We make small spraying machines and sell them through farm dealers. Growers with wet paddies, terraces and small plots want a battery-powered multirotor drone that sprays crops, worked by two people from a pickup.

1. It carries 10 kg of liquid in a 9 litre tank and flies for 9 minutes.
2. It sprays at 3 bar, empties the tank in under 5 minutes and covers a swath of at least 4 m from 1 m above the crop.
3. With a full tank and any one rotor stopped, it must hold its height and land under control.
4. Ready to fly, it stands on a trailer deck of 2.4 by 2.0 m.
5. For the road it folds without tools into a space 2.4 m long, 650 mm wide and 1.1 m high. Our stand carries it there by its feet, 450 mm above the load floor. The space under the feet is free.
6. Two people lift it: at most 17 kg with batteries and an empty tank.
7. Dealers stock one battery: lithium-polymer, 22.2 V, 16 Ah, 190 x 76 x 70 mm, 2.1 kg. Use it, and let it be changed without tools.
8. A 3 g landing with a full tank does no damage. The spray tips stay at least 60 mm off the ground.
9. It works at up to 40 °C in dust and spray mist, and is rinsed with a hose.
10. One pull by hand, from outside, makes every drive dead before anyone handles the machine.
11. A dealer replaces a broken arm with hand tools and without soldering.
12. We expect to sell 150 a year. Build cost should stay under 6,000 euros with batteries, and all new tooling together under 20,000 euros. We are a light metalworking firm and can't make fibre laminates.

---

**Staying up with one rotor stopped**

I budget 15 kg for the empty machine with batteries, so it takes off at 25 kg, or 245 N. The stopped rotor decides how many there are. I take bought 19-inch propellers on direct-drive motors that peak at 54 N each.

With six rotors and one dead, lift, tilt and yaw only balance if four of the rest carry everything: 245 / 4 = 61 N each, which is too much. With eight, the dead rotor's two neighbours give 45 N each, the pair at right angles 41, the opposite one 40 and the far pair 17. That adds up to the weight, with tilt and yaw in balance. So there are eight.

Normal hover takes 245 / 8 = 31 N a rotor and an estimated 0.73 N m. Torque rises with thrust, so 54 N asks about 0.73 x 54 / 31 = 1.3 N m. The motor is rated at 1.05 and peaks at 1.55.

The motors stand on a circle of 675 mm radius. Neighbours are then 517 mm apart, which leaves 35 mm between 482 mm propellers.

**Nine minutes from the dealers' battery**

Hover draws an estimated 3,800 W. Nine minutes takes 3,800 x 0.15 = 570 Wh. One pack holds 355 Wh, so I use two in series: 44.4 V and 86 A, with 80 % of the charge used.

The plus lead runs through a red plug with a pull loop on the hub's rim. Pulled, it makes everything dead. Each speed controller has its own 40 A fuse, so a short stops one rotor and not all.

**Folding eight arms into a narrow space**

- **Sideways:** the hinges sit 203.5 mm out and the rotors 471.5 mm beyond. Folded flat, the motors would still stand on a circle 1,027 mm across, far over 650 mm.
- **Upward:** the propeller tips would reach over 1 m above the feet and 1.5 m above the load floor.
- **Downward:** this uses the free space under the feet. With the blades turned along the arms, the machine is 548 mm wide, and the lowest tips hang 397 mm below the feet.

The price is a tight pass: as drawn, a folded arm clears the skid by 2 mm. That isn't assured yet. The arm's stop lies 8 mm below the pin and the skid 300 mm, so 0.1 mm at the stop moves the tube by 3.8 mm. The skids must move inward, or the stop farther from the pin.

Only weight keeps a folded arm down, and a free blade can turn, so a rough road could move both. The box must therefore hold eight hook-and-loop straps like the batteries', and a 25 mm belt with a hand buckle. Each strap ties a blade, halfway along, to its arm tube. The belt goes round all eight tubes 120 mm above the feet, clear of the blade tips. An arm that 3 g throws outward pushes on it with about 33 N, so the belt carries 33 / (2 x sin 22.5°) = 43 N, which is little for webbing. Straps and belt must be yellow, to be seen, and come off before flight, so that nothing loose stays under the blades.

**A hinge that thrust presses shut**

The hinge pin lies 20 mm below the arm's axis. Thrust therefore pushes the top of the arm's flange against the root block. The peak moment is 54 x 0.4715 = 25.5 N m. The block's face is relieved by 0.3 mm except for a land 35 mm and more above the pin, which takes about 730 N. Pin and land carry flight loads.

A bought stainless toggle latch carries only the arm's weight, about 50 N for each g. Its sprung bail pulls with 300 N, or an estimated 190 N with the usual scatter of the tolerances, so the joint stays shut to 3.8 g. That needs the latch's faces held to ±0.04 mm. If every tolerance fell the wrong way, about 100 N would remain, and a 3 g landing would open the joint by some 0.05 mm for a moment.

The arm is a 27 x 1 mm tube of 7075 aluminium. At peak thrust it sees 46 MPa where it leaves the sleeve and bends 3 mm at the motor. A 20 x 1 tube would bend 7.6 mm. Bought carbon tube would save some 45 g an arm, but the cost aim and the 17 kg limit both allow aluminium.

**A hub that breathes and drains**

Two 2 mm plates stand 40 mm apart, with the root blocks as spacers. At the middle of a block's screws, 508 mm from the rotor, the peak moment is 27.4 N m. It becomes about 27.4 / 0.042 = 650 N in each plate, through four M3 screws.

Bent panels close the rim. Two screened fans blow in through it, and the air leaves through slots in the floor, which also drain rinse water. I reckon on 115 W of heat and 30 m³/h, which warms the air by about 12 K. The fans also keep the hub slightly above outside pressure.

The packs stand on a tray above the flight controller, under a formed dome on a rubber gasket. Slacken four thumb screws, twist the dome 4°, and it lifts off. Two satellite and compass receivers stand on 5 mm masts, away from the power leads. The masts sway at an estimated 42 Hz, below hover speed at 86 Hz, but the rotors pass through it as they start.

**Tank, legs and hard landings**

The tank hangs low between four splayed legs, with ledges that lie on two cross tubes. Foam pads under the hub hold it down. It goes in before the side frames are joined, so it can't come out without opening the frame. It is flushed through its two necks.

If one skid takes a 3 g landing alone, each of its two legs gets 25 x 9.81 x 3 / 2 = 368 N. The 14 x 1 leg leans 16°, so 101 N bends it. At its weakest section, the bolt hole just inside the upper socket, that gives about 220 MPa, against some 500 MPa yield for 7075-T6. Foam sleeves on the skids soften the touch.

**Reaching 4 m of swath**

A 110° fan reaches 1.43 m to each side from 1 m up. Nozzles on the frame, 0.2 m from the middle, would cover 3.3 m. A boom puts four nozzles at 0.69 and 1.07 m from the middle, for 2 x (1.07 + 1.43) = 5.0 m.

Four tips at 0.6 l/min take 2.4 l/min. A bought 2.5 l/min diaphragm pump feeds them, and each nozzle has an anti-drip valve. An 8 mm hose runs from tank to pump to a tee, then 6 mm hoses run to the inner nozzles and on to the outer ones.

Each boom half is clamped to a rail between the legs. Its weight would turn it about that rail, so a stay runs up to the hub. At 3 g the stay pulls with about 40 N. A hand that lifts the tip with 15 N pushes it with about 106 N, so the stay is a tube and not a wire.

**150 machines on a small tooling budget**

The tooling money goes where it saves most:

- a rotational mould for the polyethylene tank;
- a forming tool for the ASA dome;
- one simple injection mould for the tube clamp, as one half-clamp shape serves 16 places, or 2,400 a year.

The twelve tube tees come in three shapes of 600 a year each. Each mould would need slides, so they are printed in nylon powder. Blocks, sleeves and motor mounts are milled, because casting dies would use up the budget. Legs, rails, cross tubes and booms share one 14 x 1 tube stock.

**Building and mending it**

The side frames come first, then cross tubes and tank, then the hub with its power electronics. The boom halves are already clamped into the side frames. Stays, nozzles and hoses follow, then the arms, the masts, the upper plate, the packs and dome, and last the red plug.

Each motor's 16 mm plug passes the mount's 17 mm hole, the tube, the sleeve and the block. To change an arm tube, a dealer takes off dome, packs and tray, unplugs the motor through a window in the upper plate, unscrews the latch, which covers one key screw, and slackens the clamp and key screws.

**Against the brief**

The model doesn't yet have three things that are needed before release: an assured clearance between folded arms and skids for point 5, the straps and belt for the same point, and the pull led out past the blades in point 10. Its pull loop is still on the hub's rim.

1. Load and flight time: lift and frame are sized for 10 kg, met. Nine litres weigh that much only with a mix of 1.1 kg/l, and the tank's volume is to be measured. The 9 minutes hold on paper; to be tested.
2. Spraying: 9 / 2.4 = 3.8 minutes, met. The pump gives only 4 % more than the tips take, so the 3 bar are to be tested. Swath 5.0 m by geometry; to be tested in the rotors' downwash.
3. One rotor stopped: the forces balance at 45 N or less; to be tested in flight.
4. Ready to fly: 2.18 by 1.73 m, met.
5. Folded: 2.18 m long, 548 mm wide and 975 mm high on the stand, met as drawn, but the arms' clearance from the skids isn't assured yet. On the road only the straps and the belt, still to be added to the model, will keep blades and arms there. Both close by hand.
6. Mass: 15 kg budgeted; to be weighed.
7. Battery: two stock packs, changed without tools, met.
8. Landing: tubes and latch hold on paper; the nylon tees, and the hub's 2 mm floor where the leg sockets bend it, are to be tested. The lowest spray tip is 76 mm up, met, but the suction hose dips below 60 mm.
9. Heat, dust and rinsing: to be tested.
10. One pull: it makes every drive dead, but not yet from outside, so not met. The key sits inside the ring of propellers, so it is for use once they stand still. Before release the pull must be led out past the blades, where neither they nor the crop can catch it. Its path and guides have to be worked out, and whether a pull from there frees the plug is to be tested. In flight the transmitter disarms.
11. Arm change: hand tools and plugs only, met.
12. Cost: neither the build nor the tooling is costed yet, and both must be before release. Aluminium tube, shared stock, printed tees and few moulds serve it.

design.py (build123d, millimetres) builds the pieces and their assembly, and ends with product, the parts list, where each made piece names the folder of its shop programs. Its other words: bodies: what moves as one, the first standing still; joins: how the copies of a body hold; joints: a tree, each at 0 in the pose drawn; stops: copies that meet at the end of a range; followers: pushed along until they touch; cables: drawn only; order: each copy with the way it comes from, and how far; show: about six seconds of the product at work; carries: the load of its use; yearly: how many are made in a year; spec: the ratings, loads, sizes and flows of such a product; drives: what moves each axis; tools: tool points with their payload; balances: it walks, flies, swims or balances; tolerances: datums, sizes and fits that matter, by piece. Part 1 of 3:

FILE: design.py
"""Eight-rotor crop sprayer for a 10 kg load, with a 9 litre tank, folding arms and a stayed boom."""

import functools
import math

from build123d import *


# Hub
ARMS = 8
ARM_STEP = 360 / ARMS
ARM_Z = 335  # the arms' axes above the floor
MOTOR_R = 675
PLATE_T = 2
PLATE_GAP = 40
FLOOR_Z = ARM_Z - PLATE_GAP / 2  # top of the lower plate
BELLY_Z = FLOOR_Z - PLATE_T
ROOF_Z = ARM_Z + PLATE_GAP / 2  # underside of the upper plate
DECK_Z = ROOF_Z + PLATE_T
UPPER_R, FORK_R, FORK_GAP = 175, 187, 21  # the upper plate forks round each latch
LOWER_FLAT, LOBE_R, LOBE_W = 166, 192, 43  # the lower plate between the arms and under them
SHELF_X, SHELF_W = 200, 84  # its shelf for the masts
FRONT_BAY, AERIAL_BAY, ARMING_BAY = 4, 7, 2  # the bays between the arms count from +x
FAN_BAYS, EXHAUST_BAYS = {1: 1, 3: -1}, {5: 1, 6: 1, 7: -1}  # bay and its side: cooling air comes in at the rim, crosses the hub and leaves downward
EXHAUST_SLOT, EXHAUST_AT, EXHAUST_PITCH, EXHAUST_SLOTS = (26, 4), (146, 22), 6, 5  # they drain the hub too
WINDOW = (50, 26)  # two fingers reach each motor plug
KEY_HOLE = 4  # a key reaches each socket screw through the upper plate
POWER_WINDOW, POWER_WINDOW_AT = (90, 34), (17, 41)  # over each terminal of the power board
PLUS_SLOT, PLUS_SLOT_AT, PLUS_SLOT_ANGLE = (46, 16), (33, 106), 105  # way of the lead to the arming socket
RIM_FLAT, RIM_T, RIM_H, RIM_BEND = 163, 1, 39.6, 8
AERIAL_HOLE = 6.5  # SMA bulkhead
FRONT_HOLE = 10

# Screw holes
CLEAR = {3: 3.4, 4: 4.5, 6: 6.4}
CORE = {3: 2.5, 4: 3.3}
PITCH = {3: 0.5, 4: 0.7, 6: 1}
RUN_OUT = 2  # drilled past a blind thread
CLAMP_PLAY = 0.1  # a slit collar's bore over its tube
LEAD_IN = 0.5
POCKET_R = 3.5  # corners of milled pockets

# Root block; x = 0 is the face that the arm bears on
ROOT_R = 193
BLOCK_L, BLOCK_W, BLOCK_BORE = 47, 36, 25
BLOCK_SCREWS = [(x, y) for x in (-11, -42) for y in (-14.5, 14.5)]
BLOCK_THREAD = 7.5
BLOCK_NOTCH_X, BLOCK_NOTCH_W = -32, 17
RIM_SCREW_X = -7
HINGE_X, HINGE_Z, HINGE_PIN, HINGE_PIN_L = 10.5, -20, 5, 35  # ISO 8734 pin
HINGE_SEAT, HINGE_RUN = 4.98, 5.05  # reamed tight in the block's ears, free in the sleeve's lug
EAR_R, EAR_GAP = 5.5, 12.3
APRON_T, APRON_Z = 4.7, -28  # the folded arm's heel lies flat on it
LAND_Z, FACE_RELIEF = 15, 0.3  # the arm bears only on a land at the top of the face, far from the pin
FOLD = 90

# Root sleeve
TUBE_D, TUBE_WALL = 27, 1
SLEEVE_D, SLEEVE_L = 32, 48
FLANGE_T, FLANGE_LOW, FLANGE_TOP, FLANGE_CORNER = 5, -14, 20, 13
TUBE_STOP = 8
PAD_Z = 18  # the latch's seat
RIB_W, RIB_Z, RIB_BLEND = 12, -21.5, 6.5
LUG_R, LUG_RELIEF, LUG_RAMP = 5.3, 20, 27
HEEL = (HINGE_X + HINGE_Z - APRON_Z, HINGE_Z - HINGE_X + APRON_T)  # far end of the lug's flat underside
WIRE_BORE = 22
SLEEVE_SCREWS, SCALLOP_R, SCALLOP_Z, SCALLOP_BLEND = (29, 43), 4.5, -21, 2
PINCH_Z, PINCH_SEAT, PINCH_SPOT = -18, 5, 6
SLIT_W, SLIT_SAW, SLIT_Z = 1.5, 32, -26
SLEEVE_SLIT_X = 35
DOG_D, DOG_HOLE, DOG_SCREW_L, DOG_IN = 2, 2.1, 4, 8  # a dog-point screw clocks and locks each end of the arm tube

# Toggle latch 52 x 20 and its catch plate; the base butts on the sleeve's flange, the plate on the wall of its pocket
LATCH_L, LATCH_W, LATCH_T = 52, 20, 1
LATCH_REACH, LATCH_WIRE, LATCH_PIN = 22, 2.5, 3
LATCH_PIVOT_Z, LATCH_BAIL_Z, LATCH_NOSE, LATCH_THROW = 7, 6, 5, 6
LATCH_BUTT, LATCH_TAIL, LATCH_HOLES = 7, 27, (-10, -19)
LEVER_W, LEVER_HOLE = LATCH_W - 2 * LATCH_WIRE - 2, 6.2
LEVER_STOP_X, LEVER_STOP_W = -24, 5  # a tongue of the lever lands on the base, 12 degrees past dead centre
BAIL_BOW = 40  # degrees at the hook; the bowed legs spring by 1200 N a mm
BAIL_FREE = LATCH_REACH - LATCH_BUTT - 0.25  # the bow is set on a gauge to this free reach past the base's butt: 300 N of pull shut, 430 N at dead centre; the arm hangs on it with 50 N
LATCH_BAND, HINGE_ZONE = 0.04, 0.1  # plus or minus on each face that sets the bail's stretch; position of the hinge holes
LATCH_OPEN = 130
LATCH_X = FLANGE_T + LATCH_BUTT
CATCH_X = LATCH_X - LATCH_REACH + LATCH_WIRE - 0.04  # the bail bears at x = 0 of the catch plate
CATCH_ENDS, CATCH_W, CATCH_T, CATCH_PLAY = (-5, 10), 17, 2, 0.1
CATCH_HOOK, CATCH_RIB = 10, 3.2
HOOK_LAND, HOOK_H, HOOK_TIP, HOOK_ANGLE = LATCH_BAIL_Z - LATCH_WIRE / 2, 3.4, 0.5, 76
CATCH_HOLES = [(6, -4.75), (6, 4.75)]

# Motor mount; x = 0 is the motor's axis
MOUNT_D, MOUNT_START, MOUNT_SEAT, MOUNT_WALL, MOUNT_END = 31, -76, -45, -35, 15
MOUNT_BLOCK, MOUNT_CORNER = 32, 9
PLATFORM_W, PLATFORM_TOP, PLATFORM_LOW, PLATFORM_EDGE = 30, 3, -7, 1.5
MOUNT_SCREWS = (-70, -55)
MOUNT_EAR_R, MOUNT_EAR_BLEND = 3.5, 3
MOUNT_SLIT_X = -58
CHANNEL_W, CHANNEL_Z, CHANNEL_END = 18, -5, -14  # way of the motor's leads
CLIP_ROOM_D, CLIP_ROOM = 10.5, 3  # under the motor's shaft
LEAD_HOLE, LEAD_HOLE_Z, LEAD_HOLE_L = 17, 3.7, 15  # the motor's plug passes through it
PHASE_D, PHASE_PITCH, PHASE_Z = 2.8, 3.2, 0.5  # 16 AWG
BUSH_D, BUSH_L, BUSH_SLIT = 17.4, 6, 0.4  # slit rubber, laid round the leads once the plug is through
MOTOR_CIRCLE, MOTOR_SINK_D, MOTOR_SINK = 25, 8, 5.5

# Outrunner motor 5715
MOTOR_D, MOTOR_H = 65, 42
MOTOR_BASE_H, MOTOR_TUBE_D, MOTOR_TUBE_H = 6, 20, 32
STATOR_D, STATOR_H, STATOR_Z, STATOR_SLOTS, COIL_RISE = 57, 15, 13, 24, 3.5
MAGNETS, MAGNET_BORE, BELL_BORE = 28, 57.6, 61
BELL_LOW, BELL_TOP, BELL_RIBS, BELL_RIB_STEP = 7, 36, 5, 4.4
BEARING_BORE, BEARING_D, BEARING_W = 6, 15, 5  # 696
BEARING_ZS = (0.5, MOTOR_TUBE_H - BEARING_W)

# Propeller 19 x 6.5: radius, leading and trailing edge across, their heights, thickness above and below the chord and at the edges
BLADE_EDGE = 0.8
BLADE = [
    (7, 12, -12, 0, 0, 1.9, 1.75, 3.2),
    (18, 13.5, -13.5, 0.7, -0.3, 2.2, 2.15, 3.6),
    (30, 17, -16, 6, -2, 2.7, 1.6, 2.4),
    (45, 22, -20, 12.5, -2.5, 3.4, 0.9, 1.3),
    (60, 25, -22, 14.5, -3, 3.7, 0.6, BLADE_EDGE),
    (80, 25, -24, 14, -2, 3.5, 0.6, BLADE_EDGE),
    (105, 23, -24, 12, 0, 3.1, 0.6, BLADE_EDGE),
    (130, 20, -22, 10.5, 1.5, 2.8, 0.6, BLADE_EDGE),
    (155, 17, -20, 9.5, 3, 2.4, 0.6, BLADE_EDGE),
    (180, 14, -17.5, 8.5, 4, 2, 0.6, BLADE_EDGE),
    (205, 11, -15, 8.5, 5, 1.6, 0.6, BLADE_EDGE),
    (225, 8, -13, 9, 6.5, 1.2, 0.6, BLADE_EDGE),
    (241, 2, -11, 10, 8.5, 0.8, 0.5, BLADE_EDGE),
]
AEROFOIL = [(0, 0), (0.04, 0.45), (0.14, 0.84), (0.32, 1), (0.55, 0.85), (0.8, 0.45), (1, 0)]  # share of the chord, share of the thickness
PROP_HUB_D, PROP_HUB_T, PROP_PILOT, PROP_SCREW_R = 29, 4.5, 4, 6  # 4 mm pilot and two M3 at 12, the usual propeller seat
PROP_CAP_D, PROP_CAP_T = 24, 3
PROP_ANGLES = (4, -2, 2, 2, 0, 5, 1, 1)  # each from its arm

# Dome
DOME_R, DOME_TOP_Z, DOME_WALL, DOME_DRAFT, DOME_FLANGE_R, DOME_BLEND = 160, 525, 1.5, 4, 174, 2
GASKET_T, GASKET_BORE_R, GASKET_SQUEEZE = 1, 160, 0.15
DOME_Z = DECK_Z + GASKET_T - GASKET_SQUEEZE
THUMB_R, THUMB_ANGLES = 182, [57.5 + 90 * k for k in range(4)]  # a finger's width from the dome's wall
TAB_R, TAB_SIDES, TAB_BLEND = 190, (-11, 5), 6.5
DOME_TWIST = -4  # with the thumb screws slackened, this twist frees the dome's slotted tabs

# Landing gear
SKID_D, SKID_L, SKID_Y, SKID_Z = 16, 440, 183, 15
FOAM_D, FOAM_L, FOAM_BORE = 30, 95, 15.5
LEG_D, LEG_X, SPLAY = 14, 115, 16
RAIL_Z, CROSS_Z = 169, 196
SOCKET_STEPS = [(32, 17), (23, 48), (20, 102)]  # diameter, and how far down it reaches
SOCKET_L = SOCKET_STEPS[-1][1]
SOCKET_BORE, SOCKET_DEPTH, SOCKET_BOLT = 14.1, 55, 8
SOCKET_SCREW_R, SOCKET_THREAD = 9, 9.5
TEE_RUN, TEE_BRANCH, TEE_SEAT, TEE_WALL = 24, 28, 11, 2
TEE_EAR_X, TEE_EAR_Y, TEE_EAR_D, TEE_EAR_H = 11.5, 19, 9.5, 6
TEE_POCKET, TEE_POCKET_Z = 5.7, 4  # hexagons that hold the nuts
TEE_SLIT, TEE_PLAY = 1.5, 0.2  # only the branch has play, so that the run grips first
TEE_PIN = (3, 20)  # ISO 8752, through the run and its tube
DRAFT = 1.5
LEG_SPAN, RAIL_SPAN, CROSS_SPAN = [(z - SKID_Z) / math.cos(math.radians(SPLAY)) for z in (BELLY_Z, RAIL_Z, CROSS_Z)]  # up the leg from the skid
LEG_L = round(LEG_SPAN - SOCKET_L + SOCKET_DEPTH - TEE_SEAT)
LEG_START = LEG_SPAN - SOCKET_L + SOCKET_DEPTH - LEG_L
LEG_HOLE = LEG_L - SOCKET_DEPTH + SOCKET_BOLT
RAIL_L = 2 * (LEG_X - TEE_SEAT)
ARM_TUBE_L = MOTOR_R + MOUNT_SEAT - ROOT_R - TUBE_STOP


def leg_y(z):
    return SKID_Y - (z - SKID_Z) * math.tan(math.radians(SPLAY))


CROSS_L = 2 * math.floor(leg_y(CROSS_Z) - TEE_SEAT)

# Tank: an octagon, by the distance of its flats from the middle at each height
TANK_ROWS = [(26, 135), (160, 212), (160, 274), (128, 309)]
TANK_LOW, TANK_TOP = TANK_ROWS[0][1], TANK_ROWS[-1][1]
TANK_WALL, TANK_EDGE, TANK_BLEND = 3, 12, 6
GROOVE_AT, GROOVE_R, GROOVE_TURN = (113, 102), 21, 60
LEDGE_X, LEDGE_Z = LEG_X - LEG_D / 2 - 1, CROSS_Z + LEG_D / 2
RECESS_X, RECESS_W, RECESS_Z = -92, 64, 252  # room for the pump
FILLER_X, FILLER_D, FILLER_PITCH, FILLER_TOP = 207, 40, 3, 362
SPOUT_W, SPOUT_TOP, SPOUT_LOW, SPOUT_SLOPE = 60, 307, 246, 22
OUTLET_D, OUTLET_PITCH, OUTLET_LOW = 24, 2, 118
CAP_D, CAP_H, CAP_ROOF, CAP_VENT, CAP_FLUTES, FLUTE_D = 50, 28, 4, 1.5, 12, 8
FLUTE_R, CAP_BAND = (CAP_D + FLUTE_D) / 2 - 1.5, 7
FILLER_BORE, FILLER_PILOT, FILLER_FLANGE, FILLER_THREAD = 32, 36, 46, 26
OUTLET_BORE, OUTLET_PILOT, OUTLET_FLANGE, OUTLET_THREAD = 15, 20, 34, 11.5
NECK_FLANGE_T, NECK_PLAY = 2.5, 0.1
OUTLET_CAP_D, OUTLET_CAP_H, OUTLET_CAP_FLOOR = 40, 20, 7
GRIP_FLUTES, GRIP_D, GRIP_R, GRIP_BAND = 6, 12, 22, 5  # finger flutes 4 deep
RELIEF = 5  # undercut behind a cap's thread
SEAL_T, SEAL_SQUEEZE = 2, 0.3
PORT_D, PORT_PITCH, PORT_CORE = 9.73, 0.907, 8.8  # G1/8
STRAINER_FLANGE, STRAINER_SEAT = 0.5, 18  # it lies flush in the neck, so that the seal bears on the neck's rim
TANK_PAD, TANK_PAD_AT = (40, 26, 5), (55, 55)  # they hold the tank down on the cross tubes

# Pump and hoses
PUMP_X, PUMP_Z, PUMP_PORT_Y, PUMP_COLLAR_L = -182, 278, 30, 16
PUMP_SEAMS, PUMP_HEAD_SCREWS = (-11, 17), (28, 22)
PUMP_CAN_D, PUMP_CAN_L = 36, 44
PUMP_MOUNTS = [(x, y) for x in (10, 34) for y in (-13, 13)]
BUFFER = 10  # rubber mount 10 x 10 M4
MAIN_HOSE, BOOM_HOSE = (8, 5), (6, 4)
HOSE_GRIP = 12  # depth in a push-in fitting
FITTING_L, SMALL_FITTING_L = 21, 15
HOSE_TEE_D, HOSE_TEE_ARM = 14, 24
HOSE_TEE_Z = 168
HOSE_RAIL_X = -80  # each branch hose lies over a rail, behind the front leg; the two carry the tee

# Boom; y runs out from the rail
BOOM_D, BOOM_L, BOOM_START, BOOM_RISE = 14, 942, 9, 2
CLAMP_H, CLAMP_W, CLAMP_BOLT = 10, 10, 10.5
HALF_GAP = 0.3  # each half of a clamp stands back from the middle, so that the bolts squeeze the tube
RAIL_CLAMP_X, BOOM_CLAMP_YS = 52, (17, 40)
BOOM_PLATE = [(60, -17), (60, 16), (26, 47)]  # half its outline
STAY_D, COLLAR_Y = 9, 534
COLLAR_D, COLLAR_W, COLLAR_EARS, COLLAR_PINCH, COLLAR_PIN, COLLAR_TOP = 19, 8, 12, 11.5, 19, 23.5
EYE_T, EYE_END, EYE_FLAT, EYE_L, EYE_SPIGOT, EYE_SPIGOT_L = 3, 4.5, 13, 16, 6.8, 15
COLLAR_SLIT = EYE_T + 1  # the collar closes on the boom before it meets the eye
ANCHOR_Y, ANCHOR_DROP, ANCHOR_SIZE, ANCHOR_L, ANCHOR_HOLES = 154, 10, (25, 15, 3), 22, (11, 20)
NOZZLE_YS = (552, 932)
HANGER_W, HANGER_H, HANGER_T, HANGER_L, HANGER_LOW = 18, 22, 2, 14, -17
NOZZLE_PIPE_Z, NOZZLE_HALF, NOZZLE_VALVE_Z, NOZZLE_VALVE_L = -31, 11, -62, 38
NOZZLE_CAP_Z, NOZZLE_STEM_Z, NOZZLE_LOW, NOZZLE_TIP_Z = -81, -97, -106, -112

# Masts and aerial
MAST_X, MAST_Y, MAST_D, PUCK_Z = -184, 28, 5, 471
PUCK_D, PUCK_H, PUCK_SEAM, PUCK_THREAD = 52, 14, 4.5, 5
FOOT_D, FOOT_FLANGE, FOOT_STEM, FOOT_H, FOOT_BORE = 26, 3, 9, 28, 14
SEAT_D, SEAT_T, SEAT_H, SEAT_BORE = 26, 2, 9, 6
MAST_SCREW_R = 9.5
MAST_PIN, MAST_PIN_IN = (1.5, 8), 3  # ISO 8752; one at each end of the mast sets the compass's heading
PUCK_LEAD_D, TIE_Z, TIE_W, TIE_T = 3, 426, 2.5, 1
MAST_HOLE = MAST_D + 0.1
MAST_Z = FLOOR_Z + FOOT_H - FOOT_BORE
MAST_L = PUCK_Z - SEAT_H + SEAT_BORE - MAST_Z
AERIAL_OUT, AERIAL_L = 39, 163

BOARD_D, BOARD_T, BOARD_POST, BOARD_HOLE_R, BOARD_HOLE = 112, 1.6, 10, 49, 3.2
BOARD_Z = FLOOR_Z + BOARD_POST
FEED_R, FEED_Y, FEED_HOLE = 47.5, 3.6, 2.7  # pins of the XT60PW socket for each speed controller
FEED_W, FEED_H, FEED_XS = 15.5, 8.4, (-1.85, 7.65, 15.35, 24)  # XT60: back and shoulder of the socket, its nose, back of the plug
TERMINAL_Y, TERMINAL_D, TERMINAL_H, TERMINAL_HOLE, TERMINAL_SPIGOT = 32, 13, 10, 9.2, 3
RING_W, RING_T, RING_L, RING_BARREL, RING_ANGLES = 12, 2, 24, (7.5, 5.5, 11), (-10, 90)  # cable lugs 16 mm2 for M6
BOARD_PLUGS = {"pump": (-33, 0), "control": (-17, 28), "fan 1": (29, 12), "fan 2": (-31, 12)}
ESC_SIZE, ESC_R, ESC_SCREW, ESC_LUG, ESC_STEP = (52, 30, 20), 98, 19, 4, (4, 14)
CLINCH_HOLE = 4.2
MOTOR_PLUG_D, MOTOR_PLUG_L, MOTOR_PLUG_AT = 16, 18, (16, 6, 6)  # MT60, upright in the speed controller's step
FAN_SIZE, FAN_L, FAN_PITCH, FAN_BORE, FAN_HUB, FAN_STRUT, FAN_BLADES = 36, 28, 29.5, 33, 20, 2.5, 5
SCREEN_T = 0.5
CONTROLLER_SIZE, CONTROLLER_PAD = (54, 40, 16), 3
RECEIVER_SIZE, RECEIVER_AT = (26, 44, 13), (-62, 0)
RADIO_SIZE, RADIO_AT = (52, 28, 13), (0, -74)
LAMP_D, LAMP_H, LAMP_AT = 18, 5, (150, 31)
POST_H, POST_AT = 25, (52, 88)
TRAY_SIZE = (196, 190)
TRAY_Z = DECK_Z + POST_H
PACK_SIZE, PACK_Y, PACK_PAD = (190, 76, 70), 42, (180, 66, 2)
PACK_Z = TRAY_Z + PLATE_T + PACK_PAD[2]
STRAP_W, STRAP_T, STRAP_X = 20, 1.5, 68
MAIN_SIZE, MAIN_AT, MAIN_PIN, MAIN_MOUTH = (22, 40, 18), (81, 35), 9, (36, 14)  # QS10; a finger goes between the two plugs
MAIN_SCREWS, MAIN_THREAD, MAIN_LEAD_D = [(-5, -14), (-5, 14)], 5, 8.5  # 6 AWG
ARMING_AT, ARMING_LOOP = (16, 153), 22
GROMMET_LIP, GROMMET_HOLE, GROMMETS = 2, 12, [(-118, 25), (-22, -134)]  # pump leads, receiver aerials

UP = (Align.CENTER, Align.CENTER, Align.MIN)
X, Y, Z = Vector(1, 0, 0), Vector(0, 1, 0), Vector(0, 0, 1)
SIDES = (-1, 1)
CORNERS = [(sx, sy) for sx in SIDES for sy in SIDES]


# Features that many pieces share


def rod(d, at, along, length, mode=Mode.ADD):
    with Locations(Plane(at, z_dir=along)):
        Cylinder(d / 2, length, align=UP, mode=mode)


def bore(d, at, along, depth):
    rod(d, at, along, depth, Mode.SUBTRACT)


def tapped(d, at, along, depth):
    bore(d, at, along, depth)
    bore(CORE[d], at, along, depth + RUN_OUT)


def cross_holes(holes, across):
    for d, z, along in holes:
        bore(d, Z * z - along * across, along, 2 * across)


def lead_in(d, at, along):
    with Locations(Plane(at, z_dir=along)):
        Cone(d / 2 + LEAD_IN, d / 2 - LEAD_IN, 2 * LEAD_IN, align=UP, mode=Mode.SUBTRACT)


def slab(xs, ys, zs, mode=Mode.ADD):
    with Locations((sum(xs) / 2, sum(ys) / 2, sum(zs) / 2)):
        Box(*(abs(b - a) for a, b in (xs, ys, zs)), mode=mode)


def both(width):
    return -width / 2, width / 2


def turned(profile, mode=Mode.ADD, at=Plane.XY):
    """Revolves (radius, height) points about the normal of at."""
    with BuildSketch(Plane(at.origin, at.x_dir, -at.y_dir)) as section:
        Polygon(*profile, align=None)
    revolve(section.sketch, Axis(at.origin, at.z_dir), mode=mode)


def swung(x, y, angle):
    a = math.radians(angle)
    return x * math.cos(a) - y * math.sin(a), x * math.sin(a) + y * math.cos(a)


def arm_angle(k):
    return ARM_STEP * (k + 0.5)


def plate_screws(holes):
    return [swung(ROOT_R + x, y, arm_angle(k)) for k in range(ARMS) for x, y in holes]


THUMB_SCREWS = [swung(THUMB_R, 0, a) for a in THUMB_ANGLES]
SOCKET_HOLES = [swung(SOCKET_SCREW_R, 0, a) for a in range(0, 360, 90)]
SOCKET_SCREWS = [(sx * LEG_X + x, sy * leg_y(BELLY_Z) + y) for sx, sy in CORNERS for x, y in SOCKET_HOLES]
MOTOR_HOLES = [swung(MOTOR_CIRCLE / 2, 0, a) for a in range(45, 360, 90)]
ESC_SCREWS = [swung(ESC_R, s * ESC_SCREW, ARM_STEP * k) for k in range(ARMS) for s in SIDES]
BOARD_SCREWS = [swung(BOARD_HOLE_R, 0, a) for a in range(0, 360, 90)]
TERMINALS = [(0, s * TERMINAL_Y) for s in SIDES]  # minus, plus
ANCHOR_SCREWS = [(s * (EYE_T / 2 + x), s * ANCHOR_Y) for s in SIDES for x in ANCHOR_HOLES]
BUFFERS = [(PUMP_X + x, y) for x, y in PUMP_MOUNTS]
MASTS = [(MAST_X, s * MAST_Y) for s in SIDES]
FOOT_HOLES = [swung(MAST_SCREW_R, 0, a) for a in range(45, 360, 90)]
FOOT_SCREWS = [(x + dx, y + dy) for x, y in MASTS for dx, dy in FOOT_HOLES]
PUCK_HOLES = [(0, s * MAST_SCREW_R) for s in SIDES]
POSTS = [(sx * POST_AT[0], sy * POST_AT[1]) for sx, sy in CORNERS]
CONNECTOR_SCREWS = [(MAIN_AT[0] + x, s * MAIN_AT[1] + y) for s in SIDES for x, y in MAIN_SCREWS]
ARMING_SCREWS = [(ARMING_AT[0] + y, ARMING_AT[1] + x) for x, y in MAIN_SCREWS]
FAN_HOLES = [(s * FAN_PITCH / 2, s * FAN_PITCH / 2) for s in SIDES]
LEG_HOLES = [(CLEAR[3], LEG_HOLE, Y), (TEE_PIN[0], CROSS_SPAN - LEG_START, X), (TEE_PIN[0], RAIL_SPAN - LEG_START, Y)]  # size, height, direction
SKID_HOLES = [(TEE_PIN[0], SKID_L / 2 + s * LEG_X, X) for s in SIDES]
MAST_HOLES = [(MAST_PIN[0], z, X) for z in (MAST_PIN_IN, MAST_L - MAST_PIN_IN)]
DOG_ZS = (DOG_IN, ARM_TUBE_L - DOG_IN)
PAD_HOLES = [TUBE_STOP + DOG_IN] + [LATCH_X - x for x in LATCH_HOLES]


# Hub


def make_lower_plate():
    inner = (LOWER_FLAT - LOBE_W / 2 * math.sin(math.radians(ARM_STEP / 2))) / math.cos(math.radians(ARM_STEP / 2))
    lobe = [(inner, -LOBE_W / 2), (LOBE_R, -LOBE_W / 2), (LOBE_R, LOBE_W / 2), (inner, LOBE_W / 2)]
    outline = [swung(x, y, arm_angle(k)) for k in range(ARMS) for x, y in lobe]
    outline[2 * ARMS - 1:2 * ARMS + 1] = [(-SHELF_X, SHELF_W / 2), (-SHELF_X, -SHELF_W / 2)]
    with BuildPart() as plate:
        with BuildSketch() as flat:
            Polygon(*outline, align=None)
            fillet([v for v in flat.vertices() if math.hypot(v.X, v.Y) > LOBE_R], 2)
            fillet([v for v in flat.vertices() if math.hypot(v.X, v.Y) < UPPER_R], RIM_BEND)
            with Locations(*plate_screws(BLOCK_SCREWS), *BOARD_SCREWS, *ANCHOR_SCREWS):
                Circle(CLEAR[3] / 2, mode=Mode.SUBTRACT)
            with Locations(*ESC_SCREWS, *FOOT_SCREWS):
                Circle(CLINCH_HOLE / 2, mode=Mode.SUBTRACT)
            with Locations(*SOCKET_SCREWS, *BUFFERS, LAMP_AT):
                Circle(CLEAR[4] / 2, mode=Mode.SUBTRACT)
            with Locations(*GROMMETS):
                Circle(GROMMET_HOLE / 2, mode=Mode.SUBTRACT)
            for bay, side in EXHAUST_BAYS.items():
                with Locations(Rot(0, 0, ARM_STEP * bay) * Pos(EXHAUST_AT[0], side * EXHAUST_AT[1])), GridLocations(0, EXHAUST_PITCH, 1, EXHAUST_SLOTS):
                    SlotOverall(*EXHAUST_SLOT, mode=Mode.SUBTRACT)
        extrude(amount=PLATE_T)
    return plate.part


def tabbed_disc(r):
    """A disc with a tab for each thumb screw."""
    with BuildSketch() as disc:
        Circle(r)
        with PolarLocations(TAB_R, len(THUMB_ANGLES), THUMB_ANGLES[0]), Locations((0, TAB_SIDES[0])):
            Rectangle(2 * (TAB_R - r), TAB_SIDES[1] - TAB_SIDES[0], align=(Align.MAX, Align.MIN))
        fillet([v for v in disc.vertices() if math.hypot(v.X, v.Y) < r + 1 and abs(v.Y) > 1], TAB_BLEND)
        fillet([v for v in disc.vertices() if math.hypot(v.X, v.Y) > TAB_R], 3)
    return disc.sketch


def make_upper_plate():
    disc = tabbed_disc(UPPER_R)
    with BuildPart() as plate:
        with BuildSketch():
            add(disc)
            with PolarLocations(FORK_R, ARMS, arm_angle(0)):
                RectangleRounded(BLOCK_L, BLOCK_W + 2 * RIM_T, 3, align=(Align.MAX, Align.CENTER))
                RectangleRounded(2 * (FORK_R - DOME_FLANGE_R), FORK_GAP, 2, mode=Mode.SUBTRACT)
            with Locations(*plate_screws(BLOCK_SCREWS), *POSTS, *CONNECTOR_SCREWS, *ARMING_SCREWS):
                Circle(CLEAR[3] / 2, mode=Mode.SUBTRACT)
            with Locations(*THUMB_SCREWS):
                Circle(CLINCH_HOLE / 2, mode=Mode.SUBTRACT)
            with Locations(*SOCKET_SCREWS):
                Circle(KEY_HOLE / 2, mode=Mode.SUBTRACT)
            with PolarLocations(ESC_R, ARMS), Locations(MOTOR_PLUG_AT[:2]):
                SlotOverall(*WINDOW, mode=Mode.SUBTRACT)
            with Locations(*[(POWER_WINDOW_AT[0], s * POWER_WINDOW_AT[1]) for s in SIDES]):
                RectangleRounded(*POWER_WINDOW, 8, mode=Mode.SUBTRACT)
            with Locations(PLUS_SLOT_AT):
                SlotOverall(*PLUS_SLOT, rotation=PLUS_SLOT_ANGLE, mode=Mode.SUBTRACT)
        extrude(amount=PLATE_T)
    return plate.part


def block_side():
    """The root block seen along its hinge pin."""
    with BuildSketch() as side:
        with BuildLine():
            Polyline((HINGE_X, HINGE_Z + EAR_R), (0, HINGE_Z + EAR_R), (0, PLATE_GAP / 2), (-BLOCK_L, PLATE_GAP / 2), (-BLOCK_L, -PLATE_GAP / 2), (0, -PLATE_GAP / 2),
                     (0, APRON_Z), (APRON_T, APRON_Z), (HINGE_X + swung(EAR_R, 0, -65)[0], HINGE_Z + swung(EAR_R, 0, -65)[1]))
            CenterArc((HINGE_X, HINGE_Z), EAR_R, -65, 155)
        make_face()
    return side.sketch


def make_root_block():
    side = Plane.XZ * block_side()
    with BuildPart() as block:
        extrude(side, BLOCK_W / 2, both=True)
        slab((-FACE_RELIEF, 0), both(BLOCK_W), (HINGE_Z + EAR_R, LAND_Z), Mode.SUBTRACT)
        slab((APRON_T, 2 * HINGE_X), both(EAR_GAP), (APRON_Z, 0), Mode.SUBTRACT)
        bore(BLOCK_BORE, (0, 0, 0), -X, BLOCK_L)
        lead_in(BLOCK_BORE, (-FACE_RELIEF, 0, 0), -X)
        with BuildSketch():
            with Locations((BLOCK_NOTCH_X - BLOCK_L / 2, 0)):
                SlotCenterToCenter(BLOCK_L, BLOCK_NOTCH_W)
        extrude(amount=PLATE_GAP, both=True, mode=Mode.SUBTRACT)
        with BuildSketch(Plane.XY.offset(PAD_Z)):
            with Locations((CATCH_X - CATCH_ENDS[0], 0)):
                RectangleRounded(CATCH_ENDS[1] - CATCH_ENDS[0] + CATCH_PLAY, CATCH_W + CATCH_PLAY, POCKET_R, align=(Align.MAX, Align.CENTER))
        extrude(amount=PLATE_GAP / 2, mode=Mode.SUBTRACT)
        bore(HINGE_SEAT, (HINGE_X, BLOCK_W / 2, HINGE_Z), -Y, BLOCK_W)
        for s in SIDES:
            lead_in(HINGE_PIN, (HINGE_X, s * BLOCK_W / 2, HINGE_Z), -s * Y)
            bore(3, (RIM_SCREW_X, s * BLOCK_W / 2, 0), -s * Y, BLOCK_W / 4)
            for x, y in BLOCK_SCREWS:
                tapped(3, (x, y, s * PLATE_GAP / 2), -s * Z, BLOCK_THREAD)
        for x, y in CATCH_HOLES:
            bore(3, (CATCH_X - x, y, PAD_Z), -Z, PAD_Z)
    return block.part


def rim_corners():
    """The outer face of a rim panel, from one block's side to the next, before its bends are rounded."""
    half, side = ARM_STEP / 2, BLOCK_W / 2 + RIM_T
    knee = (RIM_FLAT - side * math.sin(math.radians(half))) / math.cos(math.radians(half))
    points = [swung(LOBE_R, side, -half), swung(knee, side, -half), swung(knee, -side, half), swung(LOBE_R, -side, half)]
    return [(x - RIM_FLAT, y) for x, y in points]


FAN_PORTS = [(FAN_BORE, FAN_SIZE / 2, 0)] + [(CLEAR[3], FAN_SIZE / 2 + y, z) for y, z in FAN_HOLES]  # size, y, z
ARMING_NOTCH = [s * (MAIN_SIZE[1] / 2 + 0.3) - ARMING_AT[0] for s in SIDES], (PLATE_GAP / 2 - MAIN_SIZE[2] - 0.3, RIM_H)


def make_rim_panel(*ports):
    with BuildPart() as panel:
        with BuildSketch():
            with BuildLine():
                FilletPolyline(*rim_corners(), radius=RIM_BEND)
                offset(amount=RIM_T, side=Side.LEFT)
            make_face()
        extrude(amount=RIM_H / 2, both=True)
        for s in SIDES:
            x, y = swung(ROOT_R + RIM_SCREW_X, 0, s * ARM_STEP / 2)
            bore(CLEAR[3], (x - RIM_FLAT, y, 0), (*swung(0, -s, s * ARM_STEP / 2), 0), BLOCK_W)
        for d, y, z in ports:
            bore(d, (0, y, z), -X, RIM_T)
    return panel.part


def make_front_panel():
    return make_rim_panel((FRONT_HOLE, 0, 0))


def make_aerial_panel():
    return make_rim_panel((AERIAL_HOLE, 0, 0))


def make_fan_panel():
    return make_rim_panel(*FAN_PORTS)


def make_arming_panel():
    plain = make_rim_panel()
    with BuildPart() as panel:
        add(plain)
        slab((-RIM_T, 0), *ARMING_NOTCH, Mode.SUBTRACT)
    return panel.part


def dome_form(inset, reach, below=10):
    """The dome filled solid, inset from its outer face, standing on a disc."""
    centre, radius, flange = DOME_TOP_Z - DOME_R - DOME_Z, DOME_R - inset, DOME_WALL - inset
    r, rise = swung(radius, 0, DOME_DRAFT)
    foot = (r + (centre + rise - flange) * math.tan(math.radians(DOME_DRAFT)), flange)
    with BuildPart() as form:
        with BuildSketch(Plane.XZ) as section:
            with BuildLine():
                Polyline((0, centre + radius), (0, -below), (reach, -below), (reach, flange), foot, (r, centre + rise))
                CenterArc((0, centre), radius, DOME_DRAFT, 90 - DOME_DRAFT)
            make_face()
            fillet(section.vertices().sort_by_distance((*foot, 0))[0], DOME_BLEND + inset)
        revolve(axis=Axis.Z)
    return form.part


def make_dome():
    outer, inner, trim = dome_form(0, 2 * DOME_R), dome_form(DOME_WALL, 2 * DOME_FLANGE_R, 20), tabbed_disc(DOME_FLANGE_R)
    with BuildPart() as dome:
        add(outer)
        add(inner, mode=Mode.SUBTRACT)
        extrude(trim, DOME_TOP_Z, both=True, mode=Mode.INTERSECT)
        with BuildSketch():
            with PolarLocations(THUMB_R, len(THUMB_ANGLES), THUMB_ANGLES[0]), Locations((0, TAB_SIDES[1])):
                SlotCenterToCenter(2 * TAB_SIDES[1], CLEAR[3], rotation=90)
        extrude(amount=DOME_WALL, mode=Mode.SUBTRACT)
    return dome.part


def make_dome_gasket():
    disc = tabbed_disc(DOME_FLANGE_R)
    with BuildPart() as gasket:
        extrude(disc, GASKET_T)
        bore(2 * GASKET_BORE_R, (0, 0, 0), Z, GASKET_T)
        for x, y in THUMB_SCREWS:
            bore(CLEAR[3], (x, y, 0), Z, GASKET_T)
    return gasket.part


def make_battery_tray():
    with BuildPart() as tray:
        with BuildSketch():
            RectangleRounded(*TRAY_SIZE, 15)
            with Locations(*POSTS):
                Circle(CLEAR[3] / 2, mode=Mode.SUBTRACT)
            with GridLocations(2 * STRAP_X, 2 * PACK_Y + PACK_SIZE[1] + 3, 2, 2):
                RectangleRounded(STRAP_W + 3, 4, 1, mode=Mode.SUBTRACT)
            with GridLocations(2 * STRAP_X, 0, 2, 1):
                RectangleRounded(STRAP_W + 3, 2 * PACK_Y - PACK_SIZE[1] + 1, 1, mode=Mode.SUBTRACT)
            with GridLocations(50, 2 * PACK_Y, 2, 2):
                RectangleRounded(36, 50, 8, mode=Mode.SUBTRACT)
        extrude(amount=PLATE_T)
    return tray.part


def make_power_board():
    with BuildPart() as board:
        with BuildSketch():
            Circle(BOARD_D / 2)
            with Locations(*BOARD_SCREWS):
                Circle(BOARD_HOLE / 2, mode=Mode.SUBTRACT)
            with Locations(*TERMINALS):
                Circle(TERMINAL_HOLE / 2, mode=Mode.SUBTRACT)
            with PolarLocations(FEED_R, ARMS, arm_angle(0)), GridLocations(0, 2 * FEED_Y, 1, 2):
                Circle(FEED_HOLE / 2, mode=Mode.SUBTRACT)
        extrude(amount=BOARD_T)
    return board.part


# Arm


def tube(d, length):
    with BuildPart() as cut:
        with BuildSketch():
            Circle(d / 2)
            Circle(d / 2 - TUBE_WALL, mode=Mode.SUBTRACT)
        extrude(amount=length)
    return cut.part


def make_arm_tube():
    stock = tube(TUBE_D, ARM_TUBE_L)
    with BuildPart() as arm:
        add(stock)
        for z in DOG_ZS:
            bore(DOG_HOLE, (0, 0, z), X, TUBE_D)
    return arm.part


def collar_section(d, low, top=0):
    """A round collar with a rib below and, if top is given, a pad above."""
    with BuildSketch() as section:
        Circle(d / 2)
        Rectangle(RIB_W, 2 * d, align=(Align.CENTER, Align.CENTER if top else Align.MAX))
        fillet([v for v in section.vertices() if abs(v.X) < RIB_W and abs(v.Y) < d / 2], RIB_BLEND)
        with Locations((0, low)):
            Rectangle(2 * d, (top or d) - low, align=(Align.CENTER, Align.MIN), mode=Mode.INTERSECT)
    return section.sketch


def pinch(screws, saw_x, way):
    """The slit under a collar, sawn from its open end, and the screws across it."""
    with BuildSketch(Plane.XZ) as cut:
        with Locations((saw_x + way * SLIT_SAW / 2, SLIT_Z)):
            SlotCenterToCenter(SLIT_SAW, SLIT_SAW)
    extrude(cut.sketch, SLIT_W / 2, both=True, mode=Mode.SUBTRACT)
    for x in screws:
        bore(3, (x, 0, PINCH_Z), -Y, RIB_W)
        bore(CLEAR[3], (x, 0, PINCH_Z), Y, RIB_W)
        bore(PINCH_SPOT, (x, PINCH_SEAT, PINCH_Z), Y, RIB_W)


def sleeve_side():
    """The root sleeve seen along its hinge pin."""
    with BuildSketch() as side:
        with BuildLine():
            lug = CenterArc((HINGE_X, HINGE_Z), LUG_R, 180, 81)
            Polyline(lug @ 1, (HEEL[0] - 4.5, HEEL[1]), HEEL, (LUG_RAMP, RIB_Z), (SLEEVE_L, RIB_Z), (SLEEVE_L, PAD_Z), (0, PAD_Z), (0, FLANGE_LOW), (HINGE_X - LUG_R, FLANGE_LOW), lug @ 0)
        make_face()
        fillet(side.vertices().sort_by_distance((LUG_RAMP, RIB_Z, 0))[0], RIB_BLEND)
        with Locations((sum(SLEEVE_SCREWS) / 2, SCALLOP_Z)):  # parts the rib into an ear for each screw
            Circle(SCALLOP_R, mode=Mode.SUBTRACT)
        fillet([v for v in side.vertices() if v.X > SLEEVE_SCREWS[0] + 2 and abs(v.Y - RIB_Z) < 0.01], SCALLOP_BLEND)
    return side.sketch


def sleeve_flange():
    with BuildSketch() as flange:
        with Locations((0, FLANGE_LOW)):
            Rectangle(SLEEVE_D + 1, FLANGE_TOP - FLANGE_LOW, align=(Align.CENTER, Align.MIN))
        fillet(flange.vertices().group_by(Axis.Y)[-1], FLANGE_CORNER)
    return flange.sketch


def make_root_sleeve():
    barrel, flange, side = Plane.YZ * collar_section(SLEEVE_D, APRON_Z, PAD_Z), Plane.YZ * sleeve_flange(), Plane.XZ * sleeve_side()
    with BuildPart() as sleeve:
        extrude(barrel, SLEEVE_L, dir=X)
        extrude(side, SLEEVE_D, both=True, mode=Mode.INTERSECT)
        extrude(flange, FLANGE_T, dir=X)
        with BuildSketch(Plane.XY.offset(FLANGE_LOW)):  # room for the block's ears
            with GridLocations(0, 3 * RIB_W, 1, 2):
                RectangleRounded(2 * LUG_RELIEF, 2 * RIB_W, POCKET_R)
        extrude(amount=APRON_Z, mode=Mode.SUBTRACT)
        bore(TUBE_D + CLAMP_PLAY, (TUBE_STOP, 0, 0), X, SLEEVE_L)
        lead_in(TUBE_D + CLAMP_PLAY, (SLEEVE_L, 0, 0), -X)
        bore(WIRE_BORE, (0, 0, 0), X, TUBE_STOP)
        lead_in(WIRE_BORE, (0, 0, 0), X)
        bore(HINGE_RUN, (HINGE_X, RIB_W / 2, HINGE_Z), -Y, RIB_W)
        pinch(SLEEVE_SCREWS, SLEEVE_SLIT_X, 1)
        for x in PAD_HOLES:
            bore(3, (x, 0, PAD_Z), -Z, PAD_Z)
    return sleeve.part


def catch_stem():
    """The hook and the rib behind it, seen from above."""
    with BuildSketch() as stem:
        with Locations((CATCH_ENDS[0], 0)):
            Rectangle(HOOK_TIP - CATCH_ENDS[0], CATCH_HOOK, align=(Align.MIN, Align.CENTER))
            Rectangle(CATCH_ENDS[1] - CATCH_ENDS[0], CATCH_RIB, align=(Align.MIN, Align.CENTER))
        fillet([v for v in stem.vertices() if abs(v.X - HOOK_TIP) < 0.01 and abs(v.Y) < CATCH_RIB], 2)
    return stem.sketch


def make_catch_plate():
    stem, root, top = catch_stem(), HOOK_TIP - HOOK_H / math.tan(math.radians(HOOK_ANGLE)), HOOK_LAND + HOOK_H
    with BuildPart() as catch:
        with BuildSketch():
            with Locations((sum(CATCH_ENDS) / 2, 0)):
                RectangleRounded(CATCH_ENDS[1] - CATCH_ENDS[0], CATCH_W, POCKET_R)
            with Locations(*CATCH_HOLES):
                Circle(CLEAR[3] / 2, mode=Mode.SUBTRACT)
        extrude(amount=CATCH_T)
        extrude(stem, HOOK_LAND)
        with BuildSketch(Plane.XZ):  # the hook leans over the bail
            Polygon((CATCH_ENDS[0], HOOK_LAND), (root, HOOK_LAND), (HOOK_TIP, top), (CATCH_ENDS[0], top), align=None)
        extrude(amount=CATCH_HOOK / 2, both=True)
    return catch.part


def mount_side():
    """The collar of the motor mount seen along its clamp screws."""
    with BuildSketch() as side:
        with Locations((MOUNT_SEAT, 0)):
            Rectangle(2 * (MOUNT_SEAT - MOUNT_START) + 10, MOUNT_BLOCK)
        with Locations(*[(x, PINCH_Z) for x in MOUNT_SCREWS]):
            Circle(MOUNT_EAR_R)
        fillet([v for v in side.vertices() if abs(v.Y + MOUNT_BLOCK / 2) < 0.01 and MOUNT_START < v.X < MOUNT_SEAT], MOUNT_EAR_BLEND)
    return side.sketch


def make_motor_mount():
    barrel, side = Plane.YZ.offset(MOUNT_START) * collar_section(MOUNT_D, RIB_Z - 1), Plane.XZ * mount_side()
    with BuildPart() as mount:
        extrude(barrel, MOUNT_SEAT - MOUNT_START, dir=X)
        extrude(side, MOUNT_D, both=True, mode=Mode.INTERSECT)
        with BuildSketch(Plane.YZ.offset(MOUNT_SEAT)):
            RectangleRounded(MOUNT_BLOCK, MOUNT_BLOCK, MOUNT_CORNER)
        extrude(amount=MOUNT_WALL - MOUNT_SEAT)
        with BuildSketch(Plane.YZ.offset(MOUNT_WALL)):
            with Locations((0, (PLATFORM_TOP + PLATFORM_LOW) / 2)):
                RectangleRounded(PLATFORM_W, PLATFORM_TOP - PLATFORM_LOW, PLATFORM_EDGE)
        extrude(amount=MOUNT_END - MOUNT_WALL)
        with BuildSketch(Plane.XY.offset(CHANNEL_Z)):
            with Locations(((MOUNT_WALL + CHANNEL_END) / 2 + 0.5, 0)):
                RectangleRounded(CHANNEL_END - MOUNT_WALL - 1, CHANNEL_W, POCKET_R)
        extrude(amount=PLATFORM_TOP - CHANNEL_Z, mode=Mode.SUBTRACT)
        bore(TUBE_D + CLAMP_PLAY, (MOUNT_START, 0, 0), X, MOUNT_SEAT - MOUNT_START)
        lead_in(TUBE_D + CLAMP_PLAY, (MOUNT_START, 0, 0), X)
        bore(LEAD_HOLE, (MOUNT_SEAT, 0, LEAD_HOLE_Z), X, LEAD_HOLE_L)
        bore(3, (MOUNT_SEAT - DOG_IN, 0, 0), Z, MOUNT_D)
        bore(CLIP_ROOM_D, (0, 0, PLATFORM_TOP), -Z, CLIP_ROOM)
        for x, y in MOTOR_HOLES:
            bore(CLEAR[4], (x, y, PLATFORM_LOW), Z, PLATFORM_TOP - PLATFORM_LOW)
            bore(MOTOR_SINK_D, (x, y, PLATFORM_LOW), Z, MOTOR_SINK)
        pinch(MOUNT_SCREWS, MOUNT_SLIT_X, -1)
    return mount.part


def make_lead_bush():
    with BuildPart() as bush:
        with BuildSketch():
            Circle(BUSH_D / 2)
            with Locations((0, PHASE_Z - LEAD_HOLE_Z)):
                SlotCenterToCenter(2 * PHASE_PITCH, PHASE_D, mode=Mode.SUBTRACT)
                Rectangle(BUSH_SLIT, BUSH_D, align=(Align.CENTER, Align.MAX), mode=Mode.SUBTRACT)
        extrude(amount=BUSH_L)
    return bush.part


@functools.cache
def blade():
    sections = []
    for r, lead, trail, lead_z, trail_z, above, below, edge in BLADE:
        land = edge / 2
        with BuildSketch(Plane.YZ.offset(r)) as section:
            with BuildLine():
                back, face = [Spline(*[(lead + (trail - lead) * s, lead_z + (trail_z - lead_z) * s + way * (land + (thick - land) * f)) for s, f in AEROFOIL]) for way, thick in ((1, above), (-1, below))]
                Line(back @ 0, face @ 0)
                Line(back @ 1, face @ 1)
            make_face()
        sections.append(section.sketch)
    with BuildPart() as lofted:
        loft(sections)
    return lofted.part


def seat_holes():
    Cylinder(PROP_PILOT / 2, 4 * PROP_HUB_T, mode=Mode.SUBTRACT)
    with PolarLocations(PROP_SCREW_R, 2):
        Cylinder(CLEAR[3] / 2, 4 * PROP_HUB_T, mode=Mode.SUBTRACT)


def propeller_blank(hand):
    """Hub and blades; hand 1 turns anticlockwise, seen from above."""
    one = blade() if hand > 0 else mirror(blade(), Plane.XZ)
    r, h = PROP_HUB_D / 2, PROP_HUB_T / 2
    with BuildPart() as blank:
        turned([(0, -h), (r - 0.2, -h), (r, 0.2 - h), (r, h - 0.2), (r - 0.2, h), (0, h)])
        with PolarLocations(0, 2):
            add(one)
    return blank.part


def propeller(hand):
    blank = propeller_blank(hand)
    with BuildPart() as prop:
        add(blank)
        seat_holes()
    return prop.part


def make_propeller_ccw():
    return propeller(1)


def make_propeller_cw():
    return propeller(-1)


def make_propeller_cap():
    with BuildPart() as cap:
        Cylinder(PROP_CAP_D / 2, PROP_CAP_T, align=UP)
        chamfer(cap.edges().sort_by(Axis.Z)[-1], 1)
        seat_holes()
    return cap.part


# Landing gear

SOCKET_FACE = Plane((0, 0, 0), X, (0, *swung(0, 1, -SPLAY)))  # lies against the lower plate


def socket_profile():
    """(radius, height) from the socket's mouth up to its head's far end, before that is cut aslant."""
    (head, neck_at), (neck, shank_at), (shank, _) = SOCKET_STEPS
    return [(shank / 2 - 1, -SOCKET_L), (shank / 2, 1 - SOCKET_L), (shank / 2, -shank_at - 2), (neck / 2, -shank_at), (neck / 2, -neck_at - 4), (head / 2, -neck_at), (head / 2, 6)]


def make_leg_socket():
    with BuildPart() as socket:
        turned([(0, -SOCKET_L), *socket_profile(), (0, socket_profile()[-1][1])])
        split(bisect_by=SOCKET_FACE, keep=Keep.BOTTOM)
        bore(SOCKET_BORE, (0, 0, -SOCKET_L), Z, SOCKET_DEPTH)
        lead_in(SOCKET_BORE, (0, 0, -SOCKET_L), Z)
        bore(CLEAR[3], (0, -LEG_D, SOCKET_BOLT - SOCKET_L), Y, 2 * LEG_D)
        for hole in SOCKET_HOLES:
            tapped(4, SOCKET_FACE.from_local_coords(hole), -SOCKET_FACE.z_dir, SOCKET_THREAD)
    return socket.part


def make_leg():
    stock = tube(LEG_D, LEG_L)
    with BuildPart() as leg:
        add(stock)
        cross_holes(LEG_HOLES, LEG_D)
    return leg.part


def make_skid():
    stock = tube(SKID_D, SKID_L)
    with BuildPart() as skid:
        add(stock)
        cross_holes(SKID_HOLES, SKID_D)
    return skid.part


def make_rail():
    return tube(LEG_D, RAIL_L)


def make_cross_tube():
    return tube(LEG_D, CROSS_L)


def make_skid_sleeve():
    with BuildPart() as sleeve:
        Cylinder(FOAM_D / 2, FOAM_L, align=UP)
        bore(FOAM_BORE, (0, 0, 0), Z, FOAM_L)
    return sleeve.part


def tee_bolts(skew):
    return [swung(s * TEE_EAR_X, TEE_EAR_Y, -skew) for s in SIDES]

def tee(run_d, skew=0):
    """Pinned to a tube along x, it takes the end of another along y; two bolts across its slit close it on both."""
    branch = Vector(*swung(0, 1, -skew))
    with BuildPart() as fitting:
        rod(run_d + 2 * TEE_WALL + 1, (-TEE_RUN / 2, 0, 0), X, TEE_RUN)
        rod(LEG_D + 2 * TEE_WALL, (0, 0, 0), branch, TEE_BRANCH)
        with BuildSketch():
            with Locations(branch * TEE_EAR_Y):
                SlotCenterToCenter(2 * TEE_EAR_X, TEE_EAR_D, rotation=-skew)
        extrude(amount=TEE_EAR_H, both=True)
        bore(run_d, (-TEE_RUN, 0, 0), X, 2 * TEE_RUN)
        bore(LEG_D + TEE_PLAY, branch * (TEE_SEAT - 0.2), branch, TEE_BRANCH)
        bore(LEG_D - TEE_WALL, (0, 0, 0), branch, TEE_BRANCH)
        with Locations(Location(branch * TEE_BRANCH / 2, (0, 0, -skew))):
            Box(2 * (TEE_EAR_X + TEE_EAR_D), TEE_BRANCH, TEE_SLIT, mode=Mode.SUBTRACT)
        lead_in(LEG_D + TEE_PLAY, branch * TEE_BRANCH, -branch)
        bore(TEE_PIN[0], (0, 0, -run_d), Z, 2 * run_d)
        for s in SIDES:
            lead_in(run_d, (s * TEE_RUN / 2, 0, 0), -s * X)
            with BuildSketch(Plane.XY.offset(s * TEE_POCKET_Z)):
                with Locations(*tee_bolts(skew)):
                    RegularPolygon(TEE_POCKET / 2, 6, major_radius=False)
            extrude(amount=s * TEE_EAR_H, mode=Mode.SUBTRACT)
        with Locations(*tee_bolts(skew)):
            Cylinder(CLEAR[3] / 2, 2 * TEE_EAR_H, mode=Mode.SUBTRACT)
    return fitting.part


def make_skid_tee():
    return tee(SKID_D)


def make_rail_tee():
    return tee(LEG_D)


def make_cross_tee():
    return tee(LEG_D, SPLAY)


# Tank


def tank_rows(inset):
    """TANK_ROWS moved inward, square to each wall."""
    line = [Vector(0, TANK_LOW), *(Vector(*row) for row in TANK_ROWS), Vector(0, TANK_TOP)]
    normals = [Z.cross(b - a).normalized() for a, b in zip(line, line[1:])]
    return [p + (m + n) * (inset / (1 + m.dot(n))) for p, m, n in zip(line[1:], normals, normals[1:])]


def tank_spout(inset):
    """Carries the filler neck out behind the hub."""
    slope = Plane((TANK_ROWS[1][0], 0, SPOUT_LOW), Y, (-math.sin(math.radians(SPOUT_SLOPE)), 0, math.cos(math.radians(SPOUT_SLOPE))))
    with BuildPart() as spout:
        with BuildSketch(Plane.XY.offset(SPOUT_TOP - inset)):
            with Locations((FILLER_X - 60, 0)):
                SlotCenterToCenter(120, SPOUT_W - 2 * inset)
        extrude(amount=-120)
        split(bisect_by=slope.offset(inset))
        fillet(spout.edges().filter_by(Axis.Z, reverse=True), TANK_BLEND - inset)
    return spout.part


@functools.cache
def tank_form(inset):
    """The tank filled solid, inset from its outer face; z = 0 is the floor that the craft stands on."""
    spout = tank_spout(inset)
    with BuildPart() as form:
        for row in tank_rows(inset):
            with BuildSketch(Plane.XY.offset(row.Y)):
                RegularPolygon(row.X, 8, major_radius=False, rotation=22.5)
        loft(ruled=True)
        fillet(form.edges(), TANK_EDGE - inset)
        with BuildSketch(Plane.XZ):  # ledges that lie on the cross tubes
            with Locations(*[(s * (LEDGE_X + 50), LEDGE_Z - 50) for s in SIDES]):
                RectangleRounded(100 + 2 * inset, 100 + 2 * inset, LEG_D / 2 + 1 + inset)
        extrude(amount=200, both=True, mode=Mode.SUBTRACT)
        with BuildSketch():  # a groove for each leg
            for sx, sy in CORNERS:
                with Locations(Location((sx * GROOVE_AT[0], sy * GROOVE_AT[1]), sy * (90 - sx * (90 - GROOVE_TURN))) * Pos(40, 0)):
                    SlotCenterToCenter(80, 2 * (GROOVE_R + inset))
        extrude(amount=ARM_Z, mode=Mode.SUBTRACT)
        with BuildPart(mode=Mode.SUBTRACT) as recess:
            slab((-SHELF_X, RECESS_X + inset), both(RECESS_W + 2 * inset), (RECESS_Z - inset, DECK_Z))
            fillet(recess.edges(), TANK_EDGE + inset)
        fillet(form.edges(Select.NEW), TANK_BLEND - inset)
        add(spout)
        fillet(form.edges(Select.NEW), 2 + inset)
    return form.part


def make_tank():
    outer, inner = tank_form(0), tank_form(TANK_WALL)
    with BuildPart() as tank:
        add(outer)
        add(inner, mode=Mode.SUBTRACT)
        bore(FILLER_PILOT, (FILLER_X, 0, SPOUT_TOP), -Z, 2 * TANK_WALL)
        bore(OUTLET_PILOT, (0, 0, TANK_LOW), Z, 2 * TANK_WALL)
    return tank.part


def neck(d, length, flange, pilot, hole):
    """A threaded stub whose flange is spin-welded to the tank at z = 0."""
    with BuildPart() as stub:
        rod(d, (0, 0, 0), Z, length)
        chamfer(stub.edges().sort_by(Axis.Z)[-1], 1)
        rod(flange, (0, 0, 0), Z, NECK_FLANGE_T)
        rod(pilot - NECK_PLAY, (0, 0, 0), -Z, TANK_WALL)
        bore(hole, (0, 0, length), -Z, length + TANK_WALL)
    return stub.part


FILLER_NECK = (FILLER_D, FILLER_TOP - SPOUT_TOP, FILLER_FLANGE, FILLER_PILOT, FILLER_BORE)
OUTLET_NECK = (OUTLET_D, TANK_LOW - OUTLET_LOW, OUTLET_FLANGE, OUTLET_PILOT, OUTLET_BORE)


def make_filler_neck():
    return neck(*FILLER_NECK)


def make_outlet_neck():
    stub = neck(*OUTLET_NECK)
    with BuildPart() as outlet:
        add(stub)
        bore(STRAINER_SEAT, (0, 0, OUTLET_NECK[1]), -Z, STRAINER_FLANGE)
    return outlet.part


def screw_cap(d, height, thread, roof):
    """Its mouth lies on z = 0; the thread ends in an undercut that also takes the seal."""
    deep = height - roof
    turned([(thread / 2 + LEAD_IN, 0), (d / 2 - LEAD_IN, 0), (d / 2, LEAD_IN), (d / 2, height - 1.5), (d / 2 - 1.5, height), (0, height), (0, deep),
            (thread / 2 + 0.25, deep), (thread / 2 + 0.25, deep - RELIEF), (thread / 2, deep - RELIEF), (thread / 2, LEAD_IN)])


def make_filler_cap():
    with BuildPart() as cap:
        screw_cap(CAP_D, CAP_H, FILLER_D, CAP_ROOF)
        bore(CAP_VENT, (0, 0, 0), Z, CAP_H)
        with Locations((0, 0, CAP_BAND)), PolarLocations(FLUTE_R, CAP_FLUTES):
            Cylinder(FLUTE_D / 2, CAP_H, align=UP, mode=Mode.SUBTRACT)
    return cap.part


def make_outlet_cap():
    with BuildPart() as cap:
        screw_cap(OUTLET_CAP_D, OUTLET_CAP_H, OUTLET_D, OUTLET_CAP_FLOOR)
        bore(PORT_D, (0, 0, 0), Z, OUTLET_CAP_H)
        with Locations((0, 0, GRIP_BAND)), PolarLocations(GRIP_R, GRIP_FLUTES):
            Cylinder(GRIP_D / 2, OUTLET_CAP_H, align=UP, mode=Mode.SUBTRACT)
    return cap.part


def ring(d, hole, height):
    with BuildPart() as washer:
        Cylinder(d / 2, height, align=UP)
        bore(hole, (0, 0, 0), Z, height)
    return washer.part


def make_filler_seal():
    return ring(FILLER_D, FILLER_BORE, SEAL_T)


def make_outlet_seal():
    return ring(OUTLET_D, OUTLET_BORE - 1, SEAL_T)


def pad(length, width, height):
    with BuildPart() as block:
        with BuildSketch():
            RectangleRounded(length, width, 3)
        extrude(amount=height)
    return block.part


def make_tank_pad():
    return pad(*TANK_PAD)


def make_battery_pad():
    return pad(*PACK_PAD)


def make_controller_pad():
    return pad(*CONTROLLER_SIZE[:2], CONTROLLER_PAD)


# Boom


def make_boom_plate():
    with BuildPart() as plate:
        with BuildSketch() as flat:
            Polygon(*BOOM_PLATE, *[(-x, y) for x, y in BOOM_PLATE[::-1]], align=None)
            fillet(flat.vertices(), 3)
            with Locations(*BRACKET_BOLTS):
                Circle(CLEAR[3] / 2, mode=Mode.SUBTRACT)
        extrude(amount=PLATE_T)
    return plate.part


BRACKET_BOLTS = [(sx * RAIL_CLAMP_X, sy * CLAMP_BOLT) for sx, sy in CORNERS] + [(s * CLAMP_BOLT, y) for y in BOOM_CLAMP_YS for s in SIDES]


def clamp_outside():
    with BuildPart() as outside:
        with BuildSketch():
            Rectangle(4 * CLAMP_H, CLAMP_W)
        extrude(amount=CLAMP_H, taper=DRAFT)
        rod(2 * CLAMP_H + 1, (0, -CLAMP_W, 0), Y, 2 * CLAMP_W, Mode.INTERSECT)
        with BuildSketch():
            with PolarLocations(CLAMP_BOLT, 2):
                Circle(4)
        extrude(amount=CLAMP_H, taper=DRAFT)
        split(bisect_by=Plane.XY.offset(HALF_GAP))
    return outside.part


def cored_holes(places, height):
    with Locations(*places):
        Cone(CLEAR[3] / 2, CLEAR[3] / 2 + height * math.tan(math.radians(DRAFT / 2)), height, align=UP, mode=Mode.SUBTRACT)


def make_tube_clamp():
    outside = clamp_outside()
    with BuildPart() as half:
        add(outside)
        bore(BOOM_D, (0, -CLAMP_W, 0), Y, 2 * CLAMP_W)
        cored_holes([Plane((s * CLAMP_BOLT, 0, CLAMP_H), z_dir=-Z) for s in SIDES], CLAMP_H)
    return half.part


def make_boom():
    stock = tube(BOOM_D, BOOM_L)
    with BuildPart() as boom:
        add(stock)
        for y in NOZZLE_YS:
            bore(CLEAR[3], (-BOOM_D, 0, y - BOOM_START), X, 2 * BOOM_D)
    return boom.part


BOOM_FRAME = Pos(0, leg_y(RAIL_Z), RAIL_Z) * Rot(BOOM_RISE, 0, 0)
STAY_ENDS = [Vector(0, ANCHOR_Y, BELLY_Z - ANCHOR_DROP), (BOOM_FRAME * Pos(0, COLLAR_Y, COLLAR_PIN)).position]
STAY_L = math.floor((STAY_ENDS[1] - STAY_ENDS[0]).length - 2 * EYE_L)
